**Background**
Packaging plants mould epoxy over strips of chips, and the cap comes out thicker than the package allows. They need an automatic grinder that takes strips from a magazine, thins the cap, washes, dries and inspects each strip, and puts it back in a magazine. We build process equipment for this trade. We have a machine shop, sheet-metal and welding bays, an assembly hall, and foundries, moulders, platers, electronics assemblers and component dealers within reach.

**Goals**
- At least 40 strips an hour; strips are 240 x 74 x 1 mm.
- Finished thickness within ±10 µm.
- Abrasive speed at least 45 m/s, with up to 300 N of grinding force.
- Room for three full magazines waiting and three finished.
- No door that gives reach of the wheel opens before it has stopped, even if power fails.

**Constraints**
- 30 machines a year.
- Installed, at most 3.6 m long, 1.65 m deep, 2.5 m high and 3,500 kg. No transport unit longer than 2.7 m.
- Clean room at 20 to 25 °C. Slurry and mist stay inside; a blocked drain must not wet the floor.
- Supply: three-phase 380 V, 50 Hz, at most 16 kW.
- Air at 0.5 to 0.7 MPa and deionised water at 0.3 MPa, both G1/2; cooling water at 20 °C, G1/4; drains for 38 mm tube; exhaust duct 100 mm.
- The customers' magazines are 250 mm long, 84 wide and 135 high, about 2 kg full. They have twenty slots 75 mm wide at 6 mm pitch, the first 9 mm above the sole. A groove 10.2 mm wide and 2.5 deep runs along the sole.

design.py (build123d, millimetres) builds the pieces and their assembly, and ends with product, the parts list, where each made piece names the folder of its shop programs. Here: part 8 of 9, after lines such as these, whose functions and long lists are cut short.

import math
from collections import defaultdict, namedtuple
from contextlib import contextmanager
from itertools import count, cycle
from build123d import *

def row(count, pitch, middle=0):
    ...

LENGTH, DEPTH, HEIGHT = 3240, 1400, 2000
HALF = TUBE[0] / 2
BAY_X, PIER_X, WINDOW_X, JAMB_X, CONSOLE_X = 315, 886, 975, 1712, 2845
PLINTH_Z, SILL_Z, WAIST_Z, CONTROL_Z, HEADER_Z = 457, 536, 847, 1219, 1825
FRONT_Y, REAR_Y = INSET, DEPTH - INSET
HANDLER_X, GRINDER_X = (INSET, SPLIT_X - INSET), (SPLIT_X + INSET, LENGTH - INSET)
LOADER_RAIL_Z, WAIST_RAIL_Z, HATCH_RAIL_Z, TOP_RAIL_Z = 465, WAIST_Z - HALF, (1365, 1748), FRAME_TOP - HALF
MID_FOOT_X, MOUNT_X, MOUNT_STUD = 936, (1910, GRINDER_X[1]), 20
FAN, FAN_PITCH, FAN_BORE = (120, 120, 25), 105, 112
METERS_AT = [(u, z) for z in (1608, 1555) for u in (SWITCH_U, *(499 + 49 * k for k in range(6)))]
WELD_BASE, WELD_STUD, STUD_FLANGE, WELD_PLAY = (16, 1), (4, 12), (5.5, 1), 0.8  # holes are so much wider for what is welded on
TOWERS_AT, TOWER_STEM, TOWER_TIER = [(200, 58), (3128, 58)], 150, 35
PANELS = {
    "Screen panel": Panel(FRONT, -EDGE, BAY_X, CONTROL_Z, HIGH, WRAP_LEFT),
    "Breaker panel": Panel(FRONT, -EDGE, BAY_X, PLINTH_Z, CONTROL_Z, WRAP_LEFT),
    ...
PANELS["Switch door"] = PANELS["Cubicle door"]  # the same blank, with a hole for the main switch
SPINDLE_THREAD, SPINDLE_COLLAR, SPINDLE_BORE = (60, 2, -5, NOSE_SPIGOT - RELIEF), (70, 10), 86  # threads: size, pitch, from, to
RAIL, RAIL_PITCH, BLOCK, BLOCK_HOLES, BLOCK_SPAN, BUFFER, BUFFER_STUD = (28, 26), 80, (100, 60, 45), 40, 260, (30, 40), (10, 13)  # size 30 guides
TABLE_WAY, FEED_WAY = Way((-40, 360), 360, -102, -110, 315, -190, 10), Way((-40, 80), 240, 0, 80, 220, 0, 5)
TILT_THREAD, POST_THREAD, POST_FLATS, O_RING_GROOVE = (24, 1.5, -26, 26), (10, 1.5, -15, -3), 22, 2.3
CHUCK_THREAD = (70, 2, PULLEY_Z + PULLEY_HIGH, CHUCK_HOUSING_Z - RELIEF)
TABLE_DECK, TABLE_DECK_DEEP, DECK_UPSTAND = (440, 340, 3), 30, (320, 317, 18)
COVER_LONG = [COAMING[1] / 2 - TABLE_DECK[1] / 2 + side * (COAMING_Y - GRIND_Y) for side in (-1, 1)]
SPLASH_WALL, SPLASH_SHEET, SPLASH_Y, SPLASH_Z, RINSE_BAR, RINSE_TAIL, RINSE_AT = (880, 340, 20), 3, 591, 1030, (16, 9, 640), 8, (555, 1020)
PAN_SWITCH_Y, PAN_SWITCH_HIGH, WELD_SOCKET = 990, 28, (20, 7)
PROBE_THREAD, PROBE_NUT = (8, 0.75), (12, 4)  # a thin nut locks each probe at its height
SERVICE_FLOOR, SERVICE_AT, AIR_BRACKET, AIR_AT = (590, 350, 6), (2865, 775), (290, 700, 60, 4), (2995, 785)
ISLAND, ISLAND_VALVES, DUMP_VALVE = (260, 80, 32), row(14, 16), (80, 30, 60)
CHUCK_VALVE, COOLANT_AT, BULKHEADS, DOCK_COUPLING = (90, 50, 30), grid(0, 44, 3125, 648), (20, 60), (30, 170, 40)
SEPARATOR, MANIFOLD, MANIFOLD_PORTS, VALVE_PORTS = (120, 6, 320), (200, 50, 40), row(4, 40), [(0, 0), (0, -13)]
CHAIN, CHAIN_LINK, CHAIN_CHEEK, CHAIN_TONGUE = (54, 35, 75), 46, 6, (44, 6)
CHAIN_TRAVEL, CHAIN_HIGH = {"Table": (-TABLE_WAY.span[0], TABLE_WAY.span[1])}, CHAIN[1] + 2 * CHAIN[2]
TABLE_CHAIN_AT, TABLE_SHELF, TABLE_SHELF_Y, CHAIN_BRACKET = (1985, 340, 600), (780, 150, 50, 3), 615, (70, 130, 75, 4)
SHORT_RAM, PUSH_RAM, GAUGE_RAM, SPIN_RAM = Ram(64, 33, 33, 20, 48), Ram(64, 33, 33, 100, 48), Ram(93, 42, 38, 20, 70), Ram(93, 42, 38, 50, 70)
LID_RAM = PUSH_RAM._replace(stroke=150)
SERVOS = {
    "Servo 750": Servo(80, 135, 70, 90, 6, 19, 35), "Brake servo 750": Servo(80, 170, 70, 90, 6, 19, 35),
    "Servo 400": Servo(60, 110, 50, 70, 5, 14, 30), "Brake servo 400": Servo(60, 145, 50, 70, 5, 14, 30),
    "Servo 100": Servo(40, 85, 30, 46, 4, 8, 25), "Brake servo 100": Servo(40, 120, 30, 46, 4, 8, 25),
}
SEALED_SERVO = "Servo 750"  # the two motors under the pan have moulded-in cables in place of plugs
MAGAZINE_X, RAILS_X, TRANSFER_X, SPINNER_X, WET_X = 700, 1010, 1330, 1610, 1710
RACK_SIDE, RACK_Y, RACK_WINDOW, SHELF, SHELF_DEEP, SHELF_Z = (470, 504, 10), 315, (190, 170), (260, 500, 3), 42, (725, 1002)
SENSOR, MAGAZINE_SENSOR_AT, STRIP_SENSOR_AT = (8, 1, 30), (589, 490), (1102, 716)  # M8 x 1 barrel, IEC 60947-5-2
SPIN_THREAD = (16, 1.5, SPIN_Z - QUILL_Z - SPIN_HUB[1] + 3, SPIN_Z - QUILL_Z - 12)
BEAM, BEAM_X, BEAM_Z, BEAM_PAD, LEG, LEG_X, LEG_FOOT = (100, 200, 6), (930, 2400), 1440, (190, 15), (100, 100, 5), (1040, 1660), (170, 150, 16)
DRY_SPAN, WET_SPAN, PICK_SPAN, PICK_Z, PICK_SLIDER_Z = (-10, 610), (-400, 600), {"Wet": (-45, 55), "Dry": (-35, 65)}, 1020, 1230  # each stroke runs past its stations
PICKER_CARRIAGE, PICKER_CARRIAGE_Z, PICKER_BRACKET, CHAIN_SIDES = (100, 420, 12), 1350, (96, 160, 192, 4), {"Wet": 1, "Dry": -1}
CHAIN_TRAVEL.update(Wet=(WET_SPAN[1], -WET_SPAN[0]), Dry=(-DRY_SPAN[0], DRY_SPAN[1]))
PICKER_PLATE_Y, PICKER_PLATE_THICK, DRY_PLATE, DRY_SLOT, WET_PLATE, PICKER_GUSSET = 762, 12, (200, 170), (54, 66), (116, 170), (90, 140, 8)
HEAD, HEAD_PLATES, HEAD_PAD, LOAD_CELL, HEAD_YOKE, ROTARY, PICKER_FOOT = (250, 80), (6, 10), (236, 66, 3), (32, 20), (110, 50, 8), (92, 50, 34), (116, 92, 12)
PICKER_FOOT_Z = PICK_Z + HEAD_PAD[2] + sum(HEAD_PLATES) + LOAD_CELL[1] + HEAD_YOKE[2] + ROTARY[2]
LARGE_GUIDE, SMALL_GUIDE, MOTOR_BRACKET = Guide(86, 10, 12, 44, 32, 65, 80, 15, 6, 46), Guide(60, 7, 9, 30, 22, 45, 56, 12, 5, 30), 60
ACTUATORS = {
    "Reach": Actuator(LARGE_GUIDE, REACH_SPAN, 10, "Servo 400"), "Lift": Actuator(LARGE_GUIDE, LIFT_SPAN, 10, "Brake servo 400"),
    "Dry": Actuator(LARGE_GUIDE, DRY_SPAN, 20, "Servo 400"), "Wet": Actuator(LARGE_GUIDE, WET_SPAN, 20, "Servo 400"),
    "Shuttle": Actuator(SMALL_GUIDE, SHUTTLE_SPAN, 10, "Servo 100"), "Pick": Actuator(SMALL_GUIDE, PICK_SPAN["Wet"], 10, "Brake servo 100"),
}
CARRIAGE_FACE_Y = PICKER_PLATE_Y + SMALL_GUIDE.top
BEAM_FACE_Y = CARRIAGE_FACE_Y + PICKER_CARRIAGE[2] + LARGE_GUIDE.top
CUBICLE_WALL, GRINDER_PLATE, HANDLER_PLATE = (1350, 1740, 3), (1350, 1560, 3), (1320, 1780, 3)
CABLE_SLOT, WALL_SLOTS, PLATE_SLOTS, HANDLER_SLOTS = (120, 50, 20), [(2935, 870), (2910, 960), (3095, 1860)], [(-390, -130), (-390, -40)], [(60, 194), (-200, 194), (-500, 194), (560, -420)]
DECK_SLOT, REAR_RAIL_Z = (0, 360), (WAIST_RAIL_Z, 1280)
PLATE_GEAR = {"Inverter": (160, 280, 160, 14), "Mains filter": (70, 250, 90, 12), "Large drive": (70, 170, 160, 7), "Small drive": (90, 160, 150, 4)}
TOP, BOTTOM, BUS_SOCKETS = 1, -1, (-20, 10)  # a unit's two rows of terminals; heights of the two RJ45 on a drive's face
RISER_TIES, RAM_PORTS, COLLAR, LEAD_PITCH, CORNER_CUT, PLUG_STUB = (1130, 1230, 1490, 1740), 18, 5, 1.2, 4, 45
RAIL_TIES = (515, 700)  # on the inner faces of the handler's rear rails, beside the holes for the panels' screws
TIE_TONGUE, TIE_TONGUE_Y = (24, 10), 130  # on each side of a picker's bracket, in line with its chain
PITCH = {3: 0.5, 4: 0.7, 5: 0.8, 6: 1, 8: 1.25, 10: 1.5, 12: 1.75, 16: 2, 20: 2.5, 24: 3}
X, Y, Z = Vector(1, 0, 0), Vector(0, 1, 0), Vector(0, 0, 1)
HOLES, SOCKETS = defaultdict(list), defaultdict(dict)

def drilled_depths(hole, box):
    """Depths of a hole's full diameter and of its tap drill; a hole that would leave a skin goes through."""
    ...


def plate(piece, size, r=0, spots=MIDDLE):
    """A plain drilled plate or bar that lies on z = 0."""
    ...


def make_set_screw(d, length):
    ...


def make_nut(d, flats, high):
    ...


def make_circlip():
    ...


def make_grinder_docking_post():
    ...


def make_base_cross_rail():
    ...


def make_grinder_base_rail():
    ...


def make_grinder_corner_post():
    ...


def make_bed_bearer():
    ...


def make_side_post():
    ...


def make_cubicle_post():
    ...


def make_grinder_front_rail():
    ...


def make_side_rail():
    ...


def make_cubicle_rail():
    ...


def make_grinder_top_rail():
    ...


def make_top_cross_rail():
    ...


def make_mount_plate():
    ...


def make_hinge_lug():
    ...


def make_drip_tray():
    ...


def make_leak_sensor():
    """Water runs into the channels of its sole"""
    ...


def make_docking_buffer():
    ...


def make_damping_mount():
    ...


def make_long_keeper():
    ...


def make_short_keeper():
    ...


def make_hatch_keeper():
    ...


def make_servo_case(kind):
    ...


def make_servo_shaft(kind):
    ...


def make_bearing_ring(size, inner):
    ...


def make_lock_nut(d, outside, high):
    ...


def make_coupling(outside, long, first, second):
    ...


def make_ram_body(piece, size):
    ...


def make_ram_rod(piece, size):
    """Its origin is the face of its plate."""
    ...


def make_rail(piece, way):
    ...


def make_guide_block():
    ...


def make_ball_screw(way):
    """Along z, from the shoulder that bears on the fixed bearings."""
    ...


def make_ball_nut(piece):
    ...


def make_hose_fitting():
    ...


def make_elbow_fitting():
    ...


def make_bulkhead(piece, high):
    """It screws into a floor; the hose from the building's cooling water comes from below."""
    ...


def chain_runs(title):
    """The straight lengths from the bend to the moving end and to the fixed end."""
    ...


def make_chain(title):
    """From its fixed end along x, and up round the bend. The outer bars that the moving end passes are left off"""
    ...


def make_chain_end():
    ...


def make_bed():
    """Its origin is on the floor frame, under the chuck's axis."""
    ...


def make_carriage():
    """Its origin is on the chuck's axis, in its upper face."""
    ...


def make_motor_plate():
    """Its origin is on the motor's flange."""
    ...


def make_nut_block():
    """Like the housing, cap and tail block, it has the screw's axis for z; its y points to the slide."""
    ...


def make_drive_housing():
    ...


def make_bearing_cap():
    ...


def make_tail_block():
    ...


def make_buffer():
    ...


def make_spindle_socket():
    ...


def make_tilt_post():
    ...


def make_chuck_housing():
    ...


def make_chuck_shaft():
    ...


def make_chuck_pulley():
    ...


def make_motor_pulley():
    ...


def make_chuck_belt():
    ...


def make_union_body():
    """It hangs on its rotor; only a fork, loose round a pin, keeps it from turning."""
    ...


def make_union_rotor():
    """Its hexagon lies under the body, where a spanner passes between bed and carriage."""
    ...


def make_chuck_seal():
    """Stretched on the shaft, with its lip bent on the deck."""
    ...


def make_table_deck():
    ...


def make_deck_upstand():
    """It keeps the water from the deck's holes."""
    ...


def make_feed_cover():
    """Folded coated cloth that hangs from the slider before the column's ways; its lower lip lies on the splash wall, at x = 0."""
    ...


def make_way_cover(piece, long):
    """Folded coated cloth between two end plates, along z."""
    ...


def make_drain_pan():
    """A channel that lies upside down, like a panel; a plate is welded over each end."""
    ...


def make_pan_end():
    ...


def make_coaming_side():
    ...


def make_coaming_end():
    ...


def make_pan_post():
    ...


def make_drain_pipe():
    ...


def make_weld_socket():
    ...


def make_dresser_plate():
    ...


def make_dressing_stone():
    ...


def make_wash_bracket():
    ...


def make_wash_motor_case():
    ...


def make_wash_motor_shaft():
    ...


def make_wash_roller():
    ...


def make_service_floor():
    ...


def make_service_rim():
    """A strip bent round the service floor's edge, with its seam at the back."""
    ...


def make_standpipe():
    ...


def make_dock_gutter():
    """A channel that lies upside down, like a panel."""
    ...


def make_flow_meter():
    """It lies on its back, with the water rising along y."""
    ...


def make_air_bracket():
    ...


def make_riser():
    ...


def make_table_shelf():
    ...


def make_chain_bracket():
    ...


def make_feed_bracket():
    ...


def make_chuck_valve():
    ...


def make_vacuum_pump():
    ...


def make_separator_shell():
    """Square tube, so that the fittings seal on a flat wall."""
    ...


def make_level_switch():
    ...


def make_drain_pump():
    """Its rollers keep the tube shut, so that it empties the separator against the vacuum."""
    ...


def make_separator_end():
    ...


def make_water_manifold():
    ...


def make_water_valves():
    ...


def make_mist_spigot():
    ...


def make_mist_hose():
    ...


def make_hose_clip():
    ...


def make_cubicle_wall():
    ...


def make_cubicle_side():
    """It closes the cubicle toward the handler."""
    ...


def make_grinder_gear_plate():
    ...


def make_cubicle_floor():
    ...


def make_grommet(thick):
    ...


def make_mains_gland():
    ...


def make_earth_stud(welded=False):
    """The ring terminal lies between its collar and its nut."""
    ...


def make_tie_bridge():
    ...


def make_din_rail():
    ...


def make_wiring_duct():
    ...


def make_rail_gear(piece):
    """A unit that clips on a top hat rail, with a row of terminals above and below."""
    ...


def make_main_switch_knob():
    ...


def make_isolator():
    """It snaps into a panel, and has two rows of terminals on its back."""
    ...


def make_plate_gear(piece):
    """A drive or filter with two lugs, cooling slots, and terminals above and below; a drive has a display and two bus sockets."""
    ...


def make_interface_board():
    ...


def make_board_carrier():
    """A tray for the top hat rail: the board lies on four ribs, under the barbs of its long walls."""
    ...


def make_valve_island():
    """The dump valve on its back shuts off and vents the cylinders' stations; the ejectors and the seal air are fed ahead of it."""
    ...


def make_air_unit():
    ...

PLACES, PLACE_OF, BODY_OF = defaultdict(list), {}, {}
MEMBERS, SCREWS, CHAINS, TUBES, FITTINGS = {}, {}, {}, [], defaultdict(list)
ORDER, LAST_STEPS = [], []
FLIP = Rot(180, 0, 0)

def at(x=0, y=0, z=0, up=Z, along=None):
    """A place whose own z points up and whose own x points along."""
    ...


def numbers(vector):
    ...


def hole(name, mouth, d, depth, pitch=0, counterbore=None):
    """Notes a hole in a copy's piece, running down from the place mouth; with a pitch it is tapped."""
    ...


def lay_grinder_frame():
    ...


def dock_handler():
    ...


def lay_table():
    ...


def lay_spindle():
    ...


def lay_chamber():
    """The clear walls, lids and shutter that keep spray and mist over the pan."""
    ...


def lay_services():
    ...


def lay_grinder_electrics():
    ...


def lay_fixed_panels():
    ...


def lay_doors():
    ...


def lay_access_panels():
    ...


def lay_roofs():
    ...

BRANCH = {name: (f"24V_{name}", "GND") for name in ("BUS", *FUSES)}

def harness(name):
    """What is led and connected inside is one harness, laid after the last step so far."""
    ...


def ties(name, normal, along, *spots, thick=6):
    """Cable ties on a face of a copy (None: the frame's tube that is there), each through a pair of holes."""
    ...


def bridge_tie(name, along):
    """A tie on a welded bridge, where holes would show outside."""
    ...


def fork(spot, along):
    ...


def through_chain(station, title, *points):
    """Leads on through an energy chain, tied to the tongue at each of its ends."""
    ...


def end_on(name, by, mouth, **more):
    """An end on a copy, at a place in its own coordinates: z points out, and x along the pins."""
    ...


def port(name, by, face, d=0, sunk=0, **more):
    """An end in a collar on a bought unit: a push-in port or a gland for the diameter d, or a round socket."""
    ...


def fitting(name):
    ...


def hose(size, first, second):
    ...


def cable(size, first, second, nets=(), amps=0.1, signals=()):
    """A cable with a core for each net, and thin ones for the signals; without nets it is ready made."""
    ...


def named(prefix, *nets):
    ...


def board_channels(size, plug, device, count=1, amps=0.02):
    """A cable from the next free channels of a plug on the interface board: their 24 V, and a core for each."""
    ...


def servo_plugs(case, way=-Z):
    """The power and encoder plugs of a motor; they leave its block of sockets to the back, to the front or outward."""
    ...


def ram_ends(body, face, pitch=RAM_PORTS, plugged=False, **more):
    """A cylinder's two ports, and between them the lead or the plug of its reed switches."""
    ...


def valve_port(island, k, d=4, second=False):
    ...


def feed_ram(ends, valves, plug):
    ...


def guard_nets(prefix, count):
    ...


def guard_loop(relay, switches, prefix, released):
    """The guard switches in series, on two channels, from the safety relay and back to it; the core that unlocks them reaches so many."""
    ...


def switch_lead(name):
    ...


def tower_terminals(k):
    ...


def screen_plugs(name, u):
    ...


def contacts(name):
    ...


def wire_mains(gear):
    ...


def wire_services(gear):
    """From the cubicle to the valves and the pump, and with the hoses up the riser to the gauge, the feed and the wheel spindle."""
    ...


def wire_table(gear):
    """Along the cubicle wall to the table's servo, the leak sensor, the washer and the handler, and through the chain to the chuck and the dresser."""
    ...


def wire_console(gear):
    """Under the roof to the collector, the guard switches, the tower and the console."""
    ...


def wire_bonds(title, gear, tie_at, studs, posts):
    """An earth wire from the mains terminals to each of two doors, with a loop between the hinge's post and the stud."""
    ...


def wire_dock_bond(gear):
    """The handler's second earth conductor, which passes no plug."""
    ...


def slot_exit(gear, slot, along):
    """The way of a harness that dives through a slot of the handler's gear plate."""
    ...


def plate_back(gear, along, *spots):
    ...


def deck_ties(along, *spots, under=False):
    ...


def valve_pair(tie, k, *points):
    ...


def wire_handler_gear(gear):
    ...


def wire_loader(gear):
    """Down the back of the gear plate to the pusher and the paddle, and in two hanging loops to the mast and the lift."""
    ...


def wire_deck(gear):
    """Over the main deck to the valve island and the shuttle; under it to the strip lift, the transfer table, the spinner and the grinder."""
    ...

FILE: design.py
def wire_picker(gear, root, ducted, source, k, kind, x, tie, inputs):
    """From a picker's chain to its lift, and in a bow to its head."""
    side, top = CHAIN_SIDES[kind], BEAM_Z + BEAM[1] / 2 + CHAIN_HIGH + PICKER_BRACKET[3]
    rising, neck = (Z - X * 2 * side).normalized(), (x - side * (PICKER_BRACKET[0] / 2 + TIE_TONGUE[0] - 6), tie.spot.Y, top - PICKER_BRACKET[3] - 3)
    tongue = tie.to(*ties(f"Picker bracket-{k}", rising.cross(Y * side), rising, neck, thick=0))
    arm = tongue.to((-92 * side, 88, 10), (-96 * side, 52, 22), (-52 * side, 30, 10), *ties(f"Picker bracket-{k}", Z, X * side - Y, (x - 24 * side, CARRIAGE_FACE_Y + 42, top)))
    gear.servo(kind + " lift", root, gear.drives[5 + k], [arm.to((20, -25, 205), (0, -28, 90), plug) for plug in servo_plugs(f"Brake servo 100 case-{k}")])
    head = arm.to((10 * side, -20, 465), (0, -115, 330), (0, -45, 150), *ties(kind + " picker plate-1", -Y, -Z, (x, PICKER_PLATE_Y - PICKER_PLATE_THICK, PICK_SLIDER_Z + 29), thick=PICKER_PLATE_THICK))
    rotary = [head.to(end) for end in ram_ends(f"Rotary body-{k}", Pos(0, -16) * FLIP, plugged=True)]
    for end in rotary:
        hole(f"Picker foot-{k}", at(end.spot.X, end.spot.Y, PICKER_FOOT_Z + PICKER_FOOT[2]), 14, PICKER_FOOT[2])
    feed_ram(rotary, valve_pair(source, 7 + k, (30, -52, 14)), inputs)
    hose("8x5", source.to(valve_port("Valve island-2", 9 + k, 8)), head.to((-26, -34, 104), fitting(FITTINGS[f"Head manifold-{k}"][0])))
    nets, cell = named(kind + " load", "EX+", "EX-", "S+", "S-"), end_on(f"Load cell-{k}", "lead", Rot(0, 0, -25) * at(LOAD_CELL[0] / 2, 0, LOAD_CELL[1] / 2, X))
    cable("4x0.14 screened", ducted(gear.terminals(gear.controller, BOTTOM, nets)), head.to((12, -36, 140), (62, -62, 75), (64, -34, 8), cell), nets)
    return arm


def wire_gantry(gear):
    """Along the beam to its two servos and the lid shutter, and through the chains to the pickers."""
    y, top = BEAM_FACE_Y + BEAM_PAD[1] + BEAM[0], BEAM_Z + BEAM[1] / 2

    def on_beam(normal, along, *spots):
        return ties(None, normal, along, *spots, thick=BEAM[2] + 2)

    with harness("Gantry"):
        root, ducted = gear.outlet(HANDLER_SLOTS[2], Y)
        rail = root.to(*slot_exit(gear, HANDLER_SLOTS[2], Y), *ties(None, -Y, X, *((x, REAR_Y - HALF, REAR_RAIL_Z[1]) for x in RAIL_TIES)))
        first = rail.to(*on_beam(Y, X, (1040, y, 1385), (1190, y, 1385)))
        under = first.to((-30, 72, 8), (-6, 45, -6), *on_beam(-Z, -Y, (1300, y - BEAM[0] / 2, BEAM_Z - BEAM[1] / 2)))
        gear.servo("wet", root, gear.drives[4], [under.to((65, 6, -16), plug) for plug in servo_plugs("Servo 400 case-2", Z)])
        hub = first.to(*on_beam(Y, X, (1420, y, 1385)), *on_beam(Y, Z, (1560, y, top - 45)))
        source = hub.to(*on_beam(Y, Z, *((LEG_X[1], y, z) for z in (1260, 1020))), *deck_ties(X, (1510, 1080)))
        over = hub.to((-58, 62, 26), *on_beam(Z, X - Y, (1640, y - 70, top)))
        gear.servo("dry", root, gear.drives[5], [over.to((-60, 12, 16), plug) for plug in servo_plugs("Servo 400 case-3", Z)])
        inputs = ducted(gear.plug("J6"))
        for k, (kind, x) in enumerate((("Wet", WET_X), ("Dry", RAILS_X)), 1):
            arm = wire_picker(gear, root, ducted, source, k, kind, x, through_chain(hub, kind, hub.spot + (45 * CHAIN_SIDES[kind], -2, 78)), inputs)
        cable("Cat6", ducted(gear.socket(gear.controller, 3), PLUG_STUB), arm.to((85, 40, 150), (60, 5, 25), port("Camera-1", "M12 8", at(17, 0, 25, X))))
        far = hub.to((-75, 4, 70), *on_beam(Y, X, *((x, y, z) for x, z in ((1680, 1480), (1850, 1440), (2010, 1385)))))
        *ports, reeds = (far.to(end) for end in ram_ends("Lid cylinder body-1", at(-LID_RAM.wide / 2, 0, 26, -X, Z), 12))
        for valve, end in zip(valve_pair(source, 13, (30, -52, 14)), ports):
            hose("4x2.5", valve, end)
        nets = [BRANCH["SENSORS"][0], *named("lid shutter", "SHUT", "OPEN")]
        cable("3x0.14", ducted(gear.terminals(gear.controller, BOTTOM, nets)), reeds, nets)


def wire_doors(gear):
    """To the control door, with a gauge hose from each station of the valve island, and round the handler's guard switches."""
    rear_face, under, upright = FRONT_Y + HALF, TOP_RAIL_Z - HALF, gear.upright[0]
    with harness("Doors"):
        root, ducted = gear.outlet(HANDLER_SLOTS[3], -Z)
        low, high = plate_back(gear, Z, (95, 880), (95, 1040))
        root.to(gear.spot(*HANDLER_SLOTS[3], 50) + (0, 20, 50), gear.spot(*HANDLER_SLOTS[3], 4), (12, 8, -195), low, high)
        source = low.to(*plate_back(gear, -Y, *((y, 780) for y in row(4, 270, 715))), *ties(None, -Y, X, *((x, REAR_Y - HALF, WAIST_RAIL_Z) for x in RAIL_TIES)))
        source = source.to((-110, 15, 6), *deck_ties(X, (970, 1235)), fork((1150, 1225, 975), X))
        upper, lower, hinge, *above = (bridge_tie(f"Tie bridge-{k}", along) for k, along in enumerate((-Z, -Z, Z, X, X), 1))
        high.to(*ties(None, Y, Z, (400, rear_face, CONTROL_Z)), (58, 92, -200), hinge, *above)
        hinge.to(hinge.spot + (48, 58, 62), (-2, 60, 95), upper, lower)

        def bow(tie, end):
            return tie.to(tie.spot + tie.way * 45 + (Vector(12, 26, 6) if tie is hinge else Y * 24), end.spot + Y * 38 + (tie.spot - end.spot) * 0.15 + tie.way * 4, end)

        meters = ducted(gear.terminals(gear.controller, TOP, [*BRANCH["SENSORS"], *named("meter", *range(1, len(METERS_AT) + 1))]))
        for k, (x, _) in enumerate(METERS_AT, 1):
            near, nets = ([hinge] + [tie for tie in above if tie.spot.X < x - 50])[-1], [*BRANCH["SENSORS"], f"METER_{k}"]
            cable("3x0.14", meters, bow(near, end_on(f"Pressure meter-{k}", "lead", at(0, 9, -24, -Z))), nets, 0.04)
            hose("4x2.5", source.to((-30, 8 * (k % 3 - 1), 42), port("Valve island-2", "fitting", at(ISLAND_VALVES[k - 1], 24, 66), 4)), bow(near, end_on(f"Pressure meter-{k}", "fitting", at(z=-34, up=-Z))))
        buttons = ducted(gear.terminals(gear.controller, TOP, [BRANCH["SENSORS"][0], *named("button", *range(4, 10))]))
        for k in range(4, 10):
            cable("2x0.25", buttons, bow(lower if k < 9 else upper, contacts(f"Push button-{k}")), [BRANCH["SENSORS"][0], f"BUTTON_{k}"])
        nets = named("handler stop", "A1", "A2", "B1", "B2")
        cable("4x0.25", ducted(gear.terminals(gear.relay, BOTTOM, nets)), hinge.to(hinge.spot + (22, 52, 45), (-8, 56, 70), (0, 32, 4), contacts("Stop button-2")), nets)
        power, network = (upper.to((-85, 5, 30), (-35, 42, 8), end) for end in screen_plugs("Touch panel-2", -30))
        cable("2x0.75", ducted(gear.terminals(gear.strip, TOP, BRANCH["SCREENS"])), power, BRANCH["SCREENS"], 0.5)
        cable("Cat6", ducted(gear.socket(gear.controller, 4), PLUG_STUB), network)

        sill, header = ties(None, -Z, X, *((x, FRONT_Y, CONTROL_Z - HALF) for x in (380, 500))), ties(None, Y, X, *((x, rear_face, HEADER_Z) for x in (450, 660, 790, 1040, 1260, 1480)))
        high.to((-40, 55, -50), (-24, 22, -8), *sill)
        high.to(*plate_back(gear, Z, *((95, z) for z in (1280, 1500, 1700))), *header)
        roof = ties(None, -Z, Y, *((PIER_X, y, under) for y in row(5, 240, DEPTH / 2)))
        header[2].to(*roof)
        waist = sill[1].to((-100, 3, -28), *ties(None, Y, X, (720, rear_face, CONTROL_Z)), (-25, 34, 125), *ties(None, -X, -Z, *((PIER_X - HALF, FRONT_Y, z) for z in (1060, 880))))
        waist = waist.to((-198, -5, -15), (-150, 25, -50), *ties(None, Y, X, *((x, rear_face, WAIST_RAIL_Z) for x in (1050, 1210))))
        end, far = ties(None, -Z, -Y, *((HANDLER_X[0], y, under) for y in (460, 700)))
        ducted(end, 70).to(far)
        switches = [tie.to(*points, switch_lead(name)) for tie, name, *points in (
            (sill[0], "Clear door switch-1", (-25, 12, -36)), (sill[1], "Clear door switch-2", (-25, 12, -36)), (header[1], "Guard lock-4", (-65, 66, -5), (-12, 30, -35)),
            (header[-1], "Guard lock-5", (-65, 66, -5), (-12, 30, -35)), (waist, "Door switch-1", (-65, 66, -5), (-12, 30, -35)), (roof[-1], "Guard lock-9", (-3, -30, -35)),
            (roof[-1].to(*ties(None, -Z, X, (1030, REAR_Y, under))), "Guard lock-8", (-25, -10, -35)), (end, "Guard lock-11", (10, -25, -35)), (far, "Guard lock-10", (10, -25, -35)))]
        guard_loop(ducted(gear.terminals(gear.relay, TOP, guard_nets("handler guard", len(switches)))), switches, "handler guard", len(switches) - 2)  # the end doors open by key

    with harness("Left column"):
        def reach(source, end, stub=12):
            return gear.lead(source, end, stub, gear.spot(upright, 0).Y - end.spot.Y)

        power, network = screen_plugs("Touch panel-1", 40)
        for end, size, name, amps in [(end_on(f"Fan-{k}", "lead", at(58, 0, FAN[2], along=Y)), "2x0.25", "FANS", 0.2) for k in (1, 2, 3)] + [(power, "2x0.75", "SCREENS", 0.5)]:
            source = gear.terminals(gear.strip, BOTTOM, BRANCH[name])
            cable(size, source, reach(source, end), BRANCH[name], amps)
        source, lamps = gear.socket(gear.controller, 5), gear.plug("J9")
        cable("Cat6", source, reach(source, network, PLUG_STUB))
        board_channels("4x0.25", lamps, lamps.to((-20, 220, -270), (0, 35, -140), (0, 0, -60), tower_terminals(1), cover="sleeve"), 3, 0.2)


# ---------------------------------------------------------------- order of assembly
lay_grinder_frame()
GRINDER_GEAR = lay_grinder_electrics()
wire_mains(GRINDER_GEAR)
lay_services()
lay_table()
lay_spindle()
lay_chamber()
wire_services(GRINDER_GEAR)
wire_table(GRINDER_GEAR)
HANDLER_GEAR = dock_handler()
wire_dock_bond(HANDLER_GEAR)
wire_deck(HANDLER_GEAR)
wire_loader(HANDLER_GEAR)
wire_gantry(HANDLER_GEAR)
lay_fixed_panels()
wire_handler_gear(HANDLER_GEAR)
lay_access_panels()
lay_doors()
lay_roofs()
wire_console(GRINDER_GEAR)
wire_doors(HANDLER_GEAR)
wire_bonds("End door", HANDLER_GEAR, (520, -260), (2, 3), [(HANDLER_X[0], y) for y in (REAR_Y, FRONT_Y)])
wire_bonds("Cubicle door", GRINDER_GEAR, (500, -520), (4, 5), [(x, REAR_Y) for x in GRINDER_X[::-1]])
ORDER.extend(LAST_STEPS)

# ---------------------------------------------------------------- materials, finishes and bought parts
WHITE, DARK, FRAME_PAINT, CAST_PAINT = "#f1f1ee paint", "#3b3b3e paint", "#8d8d90 paint", "#56585c paint"
PIECES = {}


def made(material, finish, *names, **more):
    for name in names:
        PIECES[name] = {"folder": name.lower().replace(" ", "_"), "material": material, "finish": finish, **more}


def bought(what, material, finish, grams, **more):
    """grams: {piece: mass} for each part of the unit."""
    for name, mass in grams.items():
        PIECES[name] = {"bought": what, "material": material, "finish": finish, "grams": mass, **more}


def thread(male, d, pitch, z0, z1):
    return {"male": male, "d": d, "pitch": pitch, "from": [0, 0, z0], "to": [0, 0, z1]}


DARK_PANELS = ("Grinder access panel", "Console panel", "Front side door", "Rear side door", "Side access panel", "Side panel", "Fan panel", "Cubicle door", "Switch door", "Service panel")
made("mild steel S235", FRAME_PAINT, *MEMBERS)
made("mild steel S235", WHITE, "Corner foot plate", "Middle foot plate")
made("mild steel S235", DARK, "Mount plate", "Drip tray")
made("steel DC01", WHITE, *PANELS, "Breaker flap", "Flap pocket", "Hatch", "Handler roof")
made("steel DC01", "#ffffff paint", "Fascia")
made("steel DC01", DARK, *DARK_PANELS, "Keyboard flap", "Grinder roof")
made("structural steel S355", DARK, "Flap stop")
made("mild steel S235", FRAME_PAINT, "Long keeper", "Short keeper", "Hatch keeper")
made("PC ESD", "clear", "Left clear door", "Right clear door", "Handler pane", "Grinder pane")
made("aluminium 5052-H32", WHITE, "Door stile")
made("aluminium 6063-T6", WHITE, "Long bezel", "Short bezel")
made("rubber EPDM", "black rubber", "Handler gasket", "Grinder gasket")
bought("levelling foot M24 with lock nut, base 112", "steel", "blackened steel", {"Levelling foot": 2100}, threads=[thread(True, 24, 3, 52, 135)])
bought("anti-vibration levelling mount M20, 136 across, 1000 kg", "steel", "blackened steel", {"Damping mount": 2600}, threads=[thread(True, MOUNT_STUD, PITCH[MOUNT_STUD], 42, 140)])
bought("waisted rubber-metal buffer 40 x 50, steel ends tapped M10, 40 Shore A", "rubber NR", "black rubber", {"Docking buffer": 130})
bought("optical leak sensor 36 with an adhesive base, 24 V 0.5 W", "PC", "#2f5f9f plastic", {"Leak sensor": 25})
bought("round-base weld bush M5, 8 x 23", "steel", "steel", {"Weld bush": 7})
bought("round-base weld pin 8 x 35", "steel", "steel", {"Panel pin": 14})
bought("weld stud ISO 13918 PT M4 x 12", "steel", "steel", {"Weld stud": 1.2}, threads=[thread(True, WELD_STUD[0], PITCH[4], STUD_FLANGE[1], WELD_STUD[1])])
bought("concealed weld-on hinge 50, 105 degrees", "steel", "steel", {"Door hinge arm": 42, "Door hinge leaf": 22})
bought("hinge 40 for 5 mm panes", "steel", "steel", {"Pane hinge arm": 18, "Pane hinge leaf": 28})
bought("concealed torque hinge 40, 1 N m", "steel", "steel", {"Flap hinge arm": 14, "Flap hinge leaf": 9})
bought("weld-on barrel hinge 46", "steel", "blackened steel", {"Barrel hinge pin": 16, "Barrel hinge socket": 11})
bought("snap-in flush slide latch 102 x 54 with detent", "zinc", "chrome", {"Latch housing": 150, "Latch slide": 70})
bought("snap-in flush pull 102 x 54", "ABS", "#b9b9bb plastic", {"Flush pull": 30})
bought("bridge handle 96", "zinc", "chrome", {"Door handle": 130})
bought("bar handle 80", "stainless steel 304", "chrome", {"Bar handle": 45})
bought("coded guard switch with holding magnet 24 V 3 W", "PBT-GF30", "black plastic", {"Door switch": 60})
bought("coded guard-locking switch, locked by spring, released by 24 V 4 W or by key", "PBT-GF30", "black plastic", {"Guard lock": 90})
bought("coded guard-locking switch, locked by spring, released by 24 V 4 W or by key, low", "PBT-GF30", "#8d8d90 plastic", {"Clear door switch": 85})
bought("coded guard-locking switch 24 V 1 W, locked by spring, released by key only, tall", "PBT-GF30", "black plastic", {"Cubicle switch": 100})
bought("coded actuator pin 6 x 14 on a round base, for a guard lock", "steel", "steel", {"Lock pin": 4})
bought("fan 120 x 25, 24 V 5 W", "PBT-GF30", "black plastic", {"Fan": 190})
bought("wire fan guard 120", "steel", "chrome", {"Fan guard": 60})
bought("touch panel 10.4 inch, 24 V 12 W, with spring clips", "ABS", "#454547 plastic", {"Touch panel": 1100, "Touch panel glass": 170})
bought("panel computer 15 inch, 24 V 45 W, with spring clips", "ABS", "#a9aaa8 plastic", {"Monitor": 3600, "Monitor glass": 380})
bought("panel keyboard, USB 5 V", "ABS", "black plastic", {"Keyboard": 300})
bought("digital pressure switch 30 x 30, -100 to 1000 kPa, 24 V 1 W, snap-in", "PBT-GF30", "#454547 plastic", {"Pressure meter": 40})
bought("push button 22 mm, 24 V 3 A", "PA6", "#2c2c2e plastic", {"Push button": 30}, threads=[thread(True, 22, 1, 0, -16)])
bought("buzzer 22 mm, 24 V 0.5 W", "PA6", "#dcdce0 plastic", {"Buzzer": 22}, threads=[thread(True, 22, 1, 0, -16)])
bought("emergency stop 22 mm, two break contacts 24 V 3 A", "PA6", "#d8232a plastic", {"Stop button": 55}, threads=[thread(True, 22, 1, 0, -16)])
bought("ring nut M22 x 1", "PA6", "black plastic", {"Button nut": 2}, threads=[thread(False, 22, 1, 0, 6)])
bought("emergency stop guard 60", "PA6", "#e2bd1c plastic", {"Stop guard": 20})
bought("lock-out shroud for a 22 mm button", "PC", "#d9d40e plastic", {"Button shroud": 22})
bought("folding signal tower 42, three tiers, 24 V 4 W", "PC", "#e9e4e0 plastic", {"Tower stem": 150, "Tower lamp": 90})
PIECES["Tower stem"]["threads"], PIECES["Tower lamp"]["threads"] = [thread(False, 30, 1.5, TOWER_STEM, TOWER_STEM - 13)], [thread(True, 30, 1.5, 0, -10)]
for name, finish in (("Touch panel glass", "#5d7188 plastic"), ("Monitor glass", "#6c6a8a plastic"), ("Tower lamp", "#7fdf98 plastic")):
    PIECES[name]["finish"] = finish

made("cast iron GJL-300", CAST_PAINT, "Bed", "Column", "Slider")
made("steel C45", "nickel", "Carriage", "Motor plate", "Nut block", "Drive housing", "Bearing cap", "Tail block", "Gauge arm")
made("stainless steel 17-4PH", "stainless steel", "Spindle shaft", "Chuck shaft", "Wheel mount", "Mount washer", "Tilt post")
made("stainless steel 304", "stainless steel", "Spindle housing", "Nose cap", "Motor jacket", "Cooling sleeve", "Top cap", "Chuck housing", "Chuck table", "Table deck", "Drain pan", "Coaming side", "Coaming end",
     "Pan post", "Drain pipe", "Splash wall", "Probe plate", "Dresser plate", "Wash bracket", "Separator shell", "Separator end", "Water manifold", "Mist spigot", "Feed bracket",
     "Pan end", "Pan wall", "Deck upstand", "Rinse bar", "Chuck pipe")
made("PET", "clear", "Spray guard", "Front guard", "Front lid", "Rear lid", "Shutter", "Lid shutter")
made("ceramic Al2O3", "#c9c9c6 plastic", "Chuck frame")
made("ceramic Al2O3", "#8e9092 plastic", "Porous plate")  # a grade with open pores of 10 to 25 micrometres
made("aluminium 6061-T6", "aluminium", "Gauge outrigger", "Gauge stem")
made("mild steel S235", FRAME_PAINT, "Service floor", "Service rim", "Standpipe", "Air bracket", "Riser", "Table shelf", "Chain bracket", "Picker bracket", "Cubicle floor", "Cubicle side", "Hinge lug")
for kind, grams in zip(SERVOS, (2300, 3100, 1200, 1600, 450, 650)):
    bought(f"AC servo motor 230 V {kind.split()[-1]} W, 3000 rpm, 23-bit absolute encoder" + ", with brake 24 V" * kind.startswith("Brake") + ", IP67, with shaft seal and moulded-in cables" * (kind == SEALED_SERVO),
           "aluminium", "#2c2c2e paint", {kind + " case": grams, kind + " shaft": round(0.4 * SERVOS[kind].shaft ** 2)})
    PIECES[kind + " shaft"].update(material="steel", finish="steel")
for size, grams in (("7012 DB", 840), ("7014", 600), ("7204 DB", 210), ("6008", 190), ("6004", 69)):
    bought(f"angular contact ball bearing {size} P4, sealed and greased" + ", preloaded duplex pair" * size.endswith("DB") if size[0] == "7" else f"deep groove ball bearing {size}-2RS", "bearing steel 100Cr6", "steel", {f"Bearing {size} inner": 0.35 * grams, f"Bearing {size} outer": 0.65 * grams})
bought("linear guide size 30, preloaded, with wipers", "steel", "steel", {"Table rail": 3400, "Feed rail": 2150, "Guide block": 880})
for title, way, grams in (("Table", TABLE_WAY, 2000), ("Feed", FEED_WAY, 980)):
    bought(f"ground ball screw 25 x {way.lead} C3 with flanged nut", "steel", "steel", {title + " screw": grams, title + " nut": 480})
    PIECES[title + " screw"]["threads"] = [thread(True, 20, 1, 28, 42)]
for d, pitch, grams in ((20, 1, 26), (60, 2, 180), (70, 2, 250)):
    bought(f"precision lock nut M{d} x {pitch}", "steel", "blackened steel", {f"Lock nut M{d}": grams}, threads=[thread(False, d, pitch, 0, 12)])
bought("disc coupling 40 x 50 with clamp hubs, bores 15 and 19", "aluminium", "aluminium", {"Large coupling": 140})
bought("end buffer 30 x 40, steel core with a stud M10", "PA6", "#d9a521 plastic", {"Buffer": 90}, threads=[thread(True, BUFFER_STUD[0], PITCH[BUFFER_STUD[0]], 0, -BUFFER_STUD[1])])
bought("built-in spindle motor 380 V 7500 W, 4000 rpm, water cooled, with thermistor and earth lead", "steel", "steel", {"Spindle stator": 9500, "Spindle rotor": 2000})
bought("shaft seal DIN 3760 A 50 x 72 x 8, FKM", "rubber FKM", "black rubber", {"Spindle seal": 30})
bought("circlip DIN 471 20 x 1.2", "stainless spring steel 301", "steel", {"Circlip": 1.3}, flexible=True)
bought("inductive sensor M8, flush, two-wire, 24 V", "stainless steel 303", "stainless steel", {"Magazine sensor": 14}, threads=[thread(True, *SENSOR[:2], -2.5, 0)])
bought("photoelectric sensor M8, diffuse with background suppression, range 20, 24 V", "stainless steel 303", "stainless steel", {"Strip sensor": 14}, threads=[thread(True, *SENSOR[:2], -7.5, 0)])
bought("V-ring seal V-80A", "rubber FKM", "black rubber", {"Chuck seal": 20})
bought("O-ring 130 x 3", "rubber EPDM", "black rubber", {"Jacket O ring": 4})
bought("O-ring 80 x 3", "rubber FKM", "black rubber", {"Chuck O ring": 3})
bought("wave spring 67 x 56, 300 N at 3 high", "spring steel", "blackened steel", {"Preload spring": 9})
bought("parallel key DIN 6885 A 12 x 8 x 22", "stainless steel 304", "steel", {"Shaft key": 15})
bought("diamond cup wheel 250, 24 segments, grit 600", "aluminium", "aluminium", {"Cup wheel": 1500})
bought("aluminium oxide dressing ring 50 x 40 x 6", "ceramic Al2O3", "#d8d2c4 plastic", {"Dressing stone": 10})
bought("timing pulley 112-5M-15", "aluminium", "aluminium", {"Chuck pulley": 1100})
bought("timing pulley 20-5M-15", "aluminium", "aluminium", {"Motor pulley": 45})
bought("timing belt 760-5M-15", "rubber CR", "black rubber", {"Chuck belt": 41})
bought("rotary union with two passages for vacuum, air and water, M20 x 1.5, 1500 rpm", "stainless steel 304", "stainless steel", {"Union body": 800, "Union rotor": 160})
bought("folding way cover 380 wide with side skirts, polyurethane on fabric", "fabric", "black rubber", {"Front way cover": 350, "Rear way cover": 350})
bought("folding way cover 310 wide, polyurethane on fabric", "fabric", "black rubber", {"Feed cover": 220})
bought("push-in fitting M10 x 1 for hose 8", "stainless steel 316", "stainless steel", {"Hose fitting": 14}, threads=[thread(True, 10, 1, 0, -7)])
bought("push-in swivel elbow M10 x 1 for hose 10", "stainless steel 316", "stainless steel", {"Elbow fitting": 32}, threads=[thread(True, 10, 1, 0, -7)])
bought("optical level switch M10 x 1, 24 V 0.5 W", "stainless steel 316", "stainless steel", {"Level switch": 20}, threads=[thread(True, 10, 1, 0, -7)])
bought("weld-on socket M10 x 1", "stainless steel 304", "stainless steel", {"Weld socket": 13}, threads=[thread(False, 10, 1, WELD_SOCKET[1], 0)])
bought("flow meter 1 to 15 l/min with needle valve and low-flow reed contact, hose 8 in and 10 out, 24 V 0.5 A", "PSU", "#c9c9c6 plastic", {"Flow meter": 180})
bought("peristaltic pump 24 V 12 W, 0.5 l/min, suction to -95 kPa", "PPS-GF40", "black plastic", {"Drain pump": 420})
bought("bulkhead union M20 x 1.5, G1/4 to hose 8", "stainless steel 316", "stainless steel", {"Coolant union": 110}, threads=[thread(True, 20, 1.5, 0, -25)])
bought("bulkhead flow switch M20 x 1.5, G1/4 to hose 8, 2 l/min, 24 V 0.5 A", "stainless steel 316", "stainless steel", {"Flow switch": 210}, threads=[thread(True, 20, 1.5, 0, -25)])
bought("twin vacuum valve 24 V 8 W, each side with its outlet and vacuum switch, and check-valved inlets for water and air", "PPS-GF40", "black plastic", {"Chuck valve": 380})
bought("docking coupling: two hoses, power 400 V 16 A, safety loop and network", "PA6", "#9a9da0 plastic", {"Dock coupling": 260})
bought("swivelling right-angle socket M23, 630 V 28 A, on M20 x 1.5", "zinc", "nickel", {"Spindle socket": 130}, threads=[thread(True, 20, 1.5, 0, -12)])
bought("wire-wound extraction hose 100", "rubber EPDM", "black rubber", {"Mist hose": 650})
bought("worm-drive hose clip 90 to 110, DIN 3017", "stainless steel 304", "stainless steel", {"Hose clip": 42})
for title in CHAIN_TRAVEL:
    long = round(sum(chain_runs(title)) + math.pi * CHAIN[2], -1)
    bought(f"energy chain 25 x 40, radius {CHAIN[2]}, made up to length, with end links", "PA6", "black plastic", {title + " chain": round(0.55 * long), "Chain end": 10})
bought("screw plug DIN 906 M10 x 1", "stainless steel 316", "blackened steel", {"Port plug": 4}, threads=[thread(True, 10, 1, 0, -8)])
bought("sealing socket cap screw M6 x 16, A2, with an O-ring under its head", "stainless steel 304", "stainless steel", {"Seal screw M6x16": 6}, threads=[thread(True, 6, PITCH[6], 0, -16)])
bought("contact probe M8 x 0.75 with lock nut, range 5, repeating within 0.5 micrometre, 24 V 0.5 W", "stainless steel 304", "stainless steel", {"Probe": 22, "Probe plunger": 3})
PIECES["Probe"]["threads"] = [thread(True, *PROBE_THREAD, 0, 20)]
bought("sealed gear motor 24 V 20 W, 200 rpm", "stainless steel 304", "stainless steel", {"Wash motor case": 520, "Wash motor shaft": 40})
bought("PVA sponge roller 50 x 90 on a push-on core with a flat", "PP", "#e8e4d4 plastic", {"Wash roller": 60})
bought("oil-free vacuum pump 230 V 400 W, -90 kPa, on a base plate with four anti-vibration buffers", "aluminium", "#5f7f9f paint", {"Vacuum pump": 14000})
bought("bank of four solenoid water valves, each 24 V 4 W, for a manifold: three of orifice 4, one pilot-operated of orifice 7", "PPS-GF40", "black plastic", {"Water valves": 600})
bought("mist collector 230 V 200 W, 5 m3/min", "steel", FRAME_PAINT, {"Mist collector": 14000})
for kind, bore, size, grams in (("Short", 16, SHORT_RAM, 420), ("Push", 16, PUSH_RAM, 900), ("Lid", 16, LID_RAM, 1200), ("Gauge", 25, GAUGE_RAM, 950), ("Spin", 25, SPIN_RAM, 1300)):
    bought(f"guided air cylinder {bore} x {size.stroke} with two reed switches" + " and an end lock that holds it up without air" * (kind == "Gauge"), "aluminium", "aluminium", {kind + " cylinder body": 0.6 * grams, kind + " cylinder rod": 0.4 * grams})
PIECES["Tilt nut"] = {"bought": "ISO4035 M24x1.5"}
bought("moulded substrate strip 240 x 74, the work", "epoxy moulding compound", "#4a4c4e plastic", {"Strip": 33}, prop=True)

made("aluminium 6061-T6", "aluminium", "Spin skirt", "Rack side", "Paddle", "Mast foot", "Mast", "Mast gusset", "Lift plate", "Fork", "Pusher post", "Strip rail", "Rail stand", "Lift bracket", "Strip lift plate", "Shuttle arm",
     "Transfer table", "Spin carrier", "Spin quill", "Spin plate", "Picker carriage", "Dry picker plate", "Wet picker plate", "Picker gusset", "Picker foot", "Head yoke", "Head manifold", "Suction plate", "Camera arm")
made("aluminium tooling plate", "#6a6c6f paint", "Loader deck", "Main deck")
made("aluminium 5052-H32", "aluminium", "Shelf")
bought("slot magazine for 20 strips 240 x 74", "aluminium", "aluminium", {"Magazine": 1450}, prop=True)
made("rubber NBR", "black rubber", "Suction pad", "Clamp pad")
made("stainless steel 420", "stainless steel", "Pusher blade")
made("stainless steel 304", "stainless steel", "Bowl floor", "Bowl wall", "Bowl rim", "Bowl chimney", "Spin shaft")
made("mild steel S235", CAST_PAINT, "Gantry leg", "Gantry beam", "Leg foot", "Beam pad")
made("steel DC01", CAST_PAINT, "Cubicle wall", "Dock gutter")
made("steel DC01", FRAME_PAINT, "Handler floor", "Bay liner")
made("galvanised steel DX51D", "zinc steel", "Grinder gear plate", "Handler gear plate")
made("FR4", "green plastic", "Interface board")
for kind, (guide, span, lead, _) in ACTUATORS.items():
    stroke, large = span[1] - span[0], guide is LARGE_GUIDE
    bought(f"ball screw actuator {guide.wide} wide, lead {lead}, stroke {stroke}, and its coupling with clamp hubs", "aluminium", "aluminium",
           {kind + " actuator rail": round((stroke + 240) * (4.5 if large else 2.2)), kind + " actuator slider": 700 if large else 230, kind + " actuator screw": round((stroke + 180) * (1.4 if large else 0.9))})
    PIECES[kind + " actuator screw"].update(material="steel", finish="steel")
bought("rodless air cylinder 16 x 370 with a recirculating ball guide for a pitching moment of 25 N m, and two reed switches", "aluminium", "aluminium", {"Rodless body": 900, "Rodless slider": 110})
bought("flat gripper air cylinder, stroke 4, with a sensor", "aluminium", "#2c2c2e paint", {"Gripper body": 45, "Gripper jaw": 3})
bought("rotary air cylinder size 10, 180 degrees, with shock absorbers for 0.2 J at both ends and two reed switches", "aluminium", "aluminium", {"Rotary body": 380, "Rotary table": 110})
bought("in-line load cell 200 N, studs M8, 5 V", "stainless steel 304", "stainless steel", {"Load cell": 100}, threads=[thread(True, 8, 1.25, 0, -7), thread(True, 8, 1.25, LOAD_CELL[1], LOAD_CELL[1] + 8)])
bought("high knurled thumb screw M6 x 20", "stainless steel 304", "chrome", {"Rail knob": 90}, threads=[thread(True, 6, 1, 0, -20)])
bought("swivel jet nozzle 1.2 on an M5 stud, push-in for hose 8", "stainless steel 304", "stainless steel", {"Bowl nozzle": 12}, threads=[thread(True, 5, 0.8, 0, -3)])
bought("disc coupling 30 x 30 with clamp hubs, bores 14", "aluminium", "aluminium", {"Small coupling": 42})
bought("camera with lens and ring light, 24 V 8 W", "aluminium", "#2c2c2e paint", {"Camera": 330})
bought("valve island with 14 stations, vacuum ejectors and a two-channel dump and soft-start valve, 24 V 18 W", "aluminium", "#cfd2d4 plastic", {"Valve island": 2100})
bought("air filter and regulator G1/2 with pressure switch, 1 MPa", "aluminium", "#cfd2d4 plastic", {"Air unit": 1100})
bought("top hat rail 35 x 7.5 x 1000", "steel", "zinc steel", {"Din rail": 350})
bought("slotted wiring duct 60 x 60 x 1100", "PVC", "#9a9da0 plastic", {"Wiring duct": 350})
bought("rail carrier for a board 160 x 100", "PA6", "#3f8f5a plastic", {"Board carrier": 70})
bought("oval grommet 120 x 50 for sheet 3", "rubber EPDM", "black rubber", {"Plate grommet": 9})
bought("cable gland M25 x 1.5", "brass", "nickel", {"Mains gland": 90}, threads=[thread(True, 25, 1.5, 0, -8)])
bought("weld-on cable tie bridge 16 x 50", "steel", "steel", {"Tie bridge": 10})
bought("round-base weld-on earth stud M6 with collar, toothed washer and nut", "steel", "steel", {"Bonding stud": 12})
bought("earth stud M6 with collar, toothed washer and nut", "brass", "nickel", {"Earth stud": 14}, threads=[thread(True, 6, 1, 0, -6)])
for name, what, grams in (
    ("Isolator", "snap-in lockable isolator, four poles, 400 V 16 A", 220), ("Breaker", "circuit breaker, three poles, 400 V 10 A", 330), ("Spindle breaker", "circuit breaker, three poles, 400 V 20 A", 330),
    ("Contactor", "contactor 400 V 32 A with mirror contact, coil 24 V", 480), ("Safety relay", "two-channel safety relay with instant and delayed outputs and guard locking, 24 V 6 W", 720),
    ("Standstill relay", "sensorless standstill safety relay for motors to 690 V, 24 V 3 W", 330),
    ("Power supply", "power supply 230 V to 24 V 10 A", 900), ("Controller", "motion controller with 64 inputs and outputs, 24 V 25 W", 900),
    ("Terminal strip", "terminal blocks, 36 ways, with bridges, earth feet and fuse terminals of 1 to 4 A, 400 V 32 A", 380), ("Inverter", "spindle inverter 380 V 7500 W with braking resistor, safe torque off and 24 V control supply", 5200), ("Mains filter", "mains filter 400 V 36 A", 1500),
    ("Large drive", "servo drive 230 V 750 W with braking resistor, safe torque off and 24 V control supply", 1500), ("Small drive", "two-axis servo drive 230 V 2 x 400 W with braking resistor, safe torque off and 24 V control supply", 1600),
):
    bought(what, "PC-ABS V0", "#3b3b3e plastic" if name in PLATE_GEAR else "#cfd2d4 plastic", {name: grams})
bought("main switch, four poles, 400 V 40 A, with extension shaft and padlockable knob, detents at on and off", "PC-ABS V0", "#e2bd1c plastic", {"Main switch": 520, "Main switch knob": 130})
PIECES["Main switch knob"]["finish"] = "#d8232a plastic"
for name, male in (("Spindle shaft", SPINDLE_THREAD), ("Chuck shaft", CHUCK_THREAD), ("Spin shaft", SPIN_THREAD), ("Tilt post", TILT_THREAD), ("Pan post", POST_THREAD), ("Union rotor", (20, 1.5, 0, 14))):
    PIECES[name]["threads"] = [thread(True, *male)]
PIECES["Head pin"], PIECES["Sleeve pin"] = {"bought": "ISO2338 6x40"}, {"bought": "ISO2338 4x12"}
# Screws on what turns or slides take thread locker, and those in the pan and the bowl are stainless A2
PIECES.update({name: {"bought": what} for name, what in {**SCREWS, "Nut M4": "ISO4032 M4"}.items()})


WALLS = {"Air bracket": AIR_BRACKET[3], "Table shelf": TABLE_SHELF[3], "Shelf": SHELF[2], "Splash wall": SPLASH_SHEET, "Table deck": TABLE_DECK[2], "Mist collector": 11, "Separator shell": SEPARATOR[1], **{piece: section[2] for piece, (section, _) in MEMBERS.items()}}


def placed(piece, shape):
    """The copies of a piece; its tapped holes are listed with it as threads."""
    box = shape.bounding_box()
    for fixing in (h for h in HOLES[piece] if h.tap):
        end = Vector(fixing.at) + Vector(fixing.along) * WALLS.get(piece, drilled_depths(fixing, box)[0])
        tapped = {"male": False, "d": fixing.d, "pitch": fixing.pitch, "from": fixing.at, "to": numbers(end)}
        PIECES[piece]["threads"] = [*PIECES[piece].get("threads", []), tapped]
    return [place * shape for place in PLACES[piece]]


if __name__ == "__main__":
    assembly = Compound(children=[
        *placed("Grinder docking post", make_grinder_docking_post()),  # Grinder docking post
        *placed("Base cross rail", make_base_cross_rail()),  # Base cross rail
        *placed("Grinder base rail", make_grinder_base_rail()),  # Grinder base rail
        *placed("Grinder corner post", make_grinder_corner_post()),  # Grinder corner post
        *placed("Bed bearer", make_bed_bearer()),  # Bed bearer
        *placed("Side post", make_side_post()),  # Side post
        *placed("Cubicle post", make_cubicle_post()),  # Cubicle post
        *placed("Grinder front rail", make_grinder_front_rail()),  # Grinder front rail
        *placed("Side rail", make_side_rail()),  # Side rail
        *placed("Cubicle rail", make_cubicle_rail()),  # Cubicle rail
        *placed("Grinder top rail", make_grinder_top_rail()),  # Grinder top rail
        *placed("Top cross rail", make_top_cross_rail()),  # Top cross rail
        *placed("Long keeper", make_long_keeper()),  # Long keeper
        *placed("Hatch keeper", make_hatch_keeper()),  # Hatch keeper

        *placed("Short keeper", make_short_keeper()),  # Short keeper
        *placed("Hinge lug", make_hinge_lug()),  # Hinge lug
        *placed("Docking buffer", make_docking_buffer()),  # Docking buffer
        *placed("Mount plate", make_mount_plate()),  # Mount plate
        *placed("Damping mount", make_damping_mount()),  # Damping mount
        *placed("Drip tray", make_drip_tray()),  # Drip tray
        *placed("Leak sensor", make_leak_sensor()),  # Leak sensor
        *placed("Cubicle wall", make_cubicle_wall()),  # Cubicle wall
        *placed("Cubicle side", make_cubicle_side()),  # Cubicle side
        *placed("Grinder gear plate", make_grinder_gear_plate()),  # Grinder gear plate
        *placed("Din rail", make_din_rail()),  # Din rail
        *placed("Isolator", make_isolator()),  # Isolator
        *placed("Main switch", make_rail_gear("Main switch")),  # Main switch
        *placed("Main switch knob", make_main_switch_knob()),  # Main switch knob
        *placed("Standstill relay", make_rail_gear("Standstill relay")),  # Standstill relay
        *placed("Breaker", make_rail_gear("Breaker")),  # Breaker
        *placed("Contactor", make_rail_gear("Contactor")),  # Contactor
        *placed("Power supply", make_rail_gear("Power supply")),  # Power supply
        *placed("Safety relay", make_rail_gear("Safety relay")),  # Safety relay
        *placed("Controller", make_rail_gear("Controller")),  # Controller
        *placed("Terminal strip", make_rail_gear("Terminal strip")),  # Terminal strip
        *placed("Mains filter", make_plate_gear("Mains filter")),  # Mains filter
        *placed("Inverter", make_plate_gear("Inverter")),  # Inverter
        *placed("Large drive", make_plate_gear("Large drive")),  # Large drive
        *placed("Wiring duct", make_wiring_duct()),  # Wiring duct
        *placed("Spindle breaker", make_rail_gear("Spindle breaker")),  # Spindle breaker
        *placed("Board carrier", make_board_carrier()),  # Board carrier
        *placed("Cubicle floor", make_cubicle_floor()),  # Cubicle floor
        *placed("Plate grommet", make_grommet(GRINDER_PLATE[2])),  # Plate grommet
        *placed("Mains gland", make_mains_gland()),  # Mains gland
        *placed("Earth stud", make_earth_stud()),  # Earth stud
        *placed("Bonding stud", make_earth_stud(welded=True)),  # Bonding stud
        *placed("Tie bridge", make_tie_bridge()),  # Tie bridge
        *placed("Dock coupling", plate("Dock coupling", DOCK_COUPLING, 3)),  # Dock coupling
        *placed("Interface board", make_interface_board()),  # Interface board
        *placed("Service floor", make_service_floor()),  # Service floor
        *placed("Service rim", make_service_rim()),  # Service rim
        *placed("Standpipe", make_standpipe()),  # Standpipe
        *placed("Dock gutter", make_dock_gutter()),  # Dock gutter
        *placed("Vacuum pump", make_vacuum_pump()),  # Vacuum pump
        *placed("Separator end", make_separator_end()),  # Separator end
        *placed("Separator shell", make_separator_shell()),  # Separator shell
        *placed("Hose fitting", make_hose_fitting()),  # Hose fitting
        *placed("Elbow fitting", make_elbow_fitting()),  # Elbow fitting
        *placed("Level switch", make_level_switch()),  # Level switch
        *placed("Weld socket", make_weld_socket()),  # Weld socket
        *placed("Flow meter", make_flow_meter()),  # Flow meter
        *placed("Drain pump", make_drain_pump()),  # Drain pump
        *placed("Coolant union", make_bulkhead("Coolant union", BULKHEADS[0])),  # Coolant union
        *placed("Flow switch", make_bulkhead("Flow switch", BULKHEADS[1])),  # Flow switch
        *placed("Chuck valve", make_chuck_valve()),  # Chuck valve
        *placed("Table shelf", make_table_shelf()),  # Table shelf
        *placed("Chain bracket", make_chain_bracket()),  # Chain bracket
        *placed("Table chain", make_chain("Table")),  # Table chain
        *placed("Chain end", make_chain_end()),  # Chain end
        *placed("Feed bracket", make_feed_bracket()),  # Feed bracket
        *placed("Riser", make_riser()),  # Riser
        *placed("Spindle socket", make_spindle_socket()),  # Spindle socket
        *placed("Mist spigot", make_mist_spigot()),  # Mist spigot
        *placed("Mist hose", make_mist_hose()),  # Mist hose
        *placed("Hose clip", make_hose_clip()),  # Hose clip
        *placed("Water manifold", make_water_manifold()),  # Water manifold
        *placed("Port plug", make_set_screw(10, 8)),  # Port plug
        *placed("Water valves", make_water_valves()),  # Water valves
        *placed("Air bracket", make_air_bracket()),  # Air bracket
        *placed("Valve island", make_valve_island()),  # Valve island
        *placed("Air unit", make_air_unit()),  # Air unit
        *placed("Bed", make_bed()),  # Bed
        *placed("Table rail", make_rail("Table rail", TABLE_WAY)),  # Table rail
        *placed("Guide block", make_guide_block()),  # Guide block
        *placed("Buffer", make_buffer()),  # Buffer
        *placed("Table screw", make_ball_screw(TABLE_WAY)),  # Table screw
        *placed("Table nut", make_ball_nut("Table nut")),  # Table nut
        *placed("Nut block", make_nut_block()),  # Nut block
        *placed("Bearing cap", make_bearing_cap()),  # Bearing cap
        *placed("Bearing 7204 DB inner", make_bearing_ring("7204 DB", True)),  # Bearing 7204 DB inner
        *placed("Bearing 7204 DB outer", make_bearing_ring("7204 DB", False)),  # Bearing 7204 DB outer
        *placed("Lock nut M20", make_lock_nut(20, 28, 12)),  # Lock nut M20
        *placed("Drive housing", make_drive_housing()),  # Drive housing
        *placed("Bearing 6004 inner", make_bearing_ring("6004", True)),  # Bearing 6004 inner
        *placed("Bearing 6004 outer", make_bearing_ring("6004", False)),  # Bearing 6004 outer
        *placed("Tail block", make_tail_block()),  # Tail block
        *placed("Large coupling", make_coupling(40, 50, 15, 19)),  # Large coupling
        *placed("Servo 750 case", make_servo_case("Servo 750")),  # Servo 750 case
        *placed("Servo 750 shaft", make_servo_shaft("Servo 750")),  # Servo 750 shaft
        *placed("Carriage", make_carriage()),  # Carriage
        *placed("Motor plate", make_motor_plate()),  # Motor plate
        *placed("Motor pulley", make_motor_pulley()),  # Motor pulley
        *placed("Union body", make_union_body()),  # Union body
        *placed("Union rotor", make_union_rotor()),  # Union rotor
        *placed("Tilt nut", make_nut(24, 36, 12)),  # Tilt nut
        *placed("Tilt post", make_tilt_post()),  # Tilt post
        *placed("Pan post", make_pan_post()),  # Pan post
        *placed("Drain pan", make_drain_pan()),  # Drain pan
        *placed("Pan end", make_pan_end()),  # Pan end
        *placed("Coaming side", make_coaming_side()),  # Coaming side
        *placed("Coaming end", make_coaming_end()),  # Coaming end
        *placed("Drain pipe", make_drain_pipe()),  # Drain pipe
        *placed("Wash bracket", make_wash_bracket()),  # Wash bracket
        *placed("Wash motor case", make_wash_motor_case()),  # Wash motor case
        *placed("Wash motor shaft", make_wash_motor_shaft()),  # Wash motor shaft
        *placed("Wash roller", make_wash_roller()),  # Wash roller
        *placed("Chuck housing", make_chuck_housing()),  # Chuck housing
        *placed("Bearing 7014 inner", make_bearing_ring("7014", True)),  # Bearing 7014 inner
        *placed("Bearing 7014 outer", make_bearing_ring("7014", False)),  # Bearing 7014 outer
        *placed("Table deck", make_table_deck()),  # Table deck
        *placed("Deck upstand", make_deck_upstand()),  # Deck upstand
        *placed("Chuck seal", make_chuck_seal()),  # Chuck seal
        *placed("Chuck shaft", make_chuck_shaft()),  # Chuck shaft
        *placed("Lock nut M70", make_lock_nut(70, 92, 12)),  # Lock nut M70
        *placed("Chuck pulley", make_chuck_pulley()),  # Chuck pulley
        *placed("Short cylinder body", make_ram_body("Short cylinder body", SHORT_RAM)),  # Short cylinder body
        *placed("Short cylinder rod", make_ram_rod("Short cylinder rod", SHORT_RAM)),  # Short cylinder rod
        *placed("Dresser plate", make_dresser_plate()),  # Dresser plate
        *placed("Dressing stone", make_dressing_stone()),  # Dressing stone
        *placed("Chuck belt", make_chuck_belt()),  # Chuck belt
        *placed("Front way cover", make_way_cover("Front way cover", COVER_LONG[0])),  # Front way cover
        *placed("Rear way cover", make_way_cover("Rear way cover", COVER_LONG[1])),  # Rear way cover
        *placed("Feed cover", make_feed_cover()),  # Feed cover
        *placed("Circlip", make_circlip()),  # Circlip
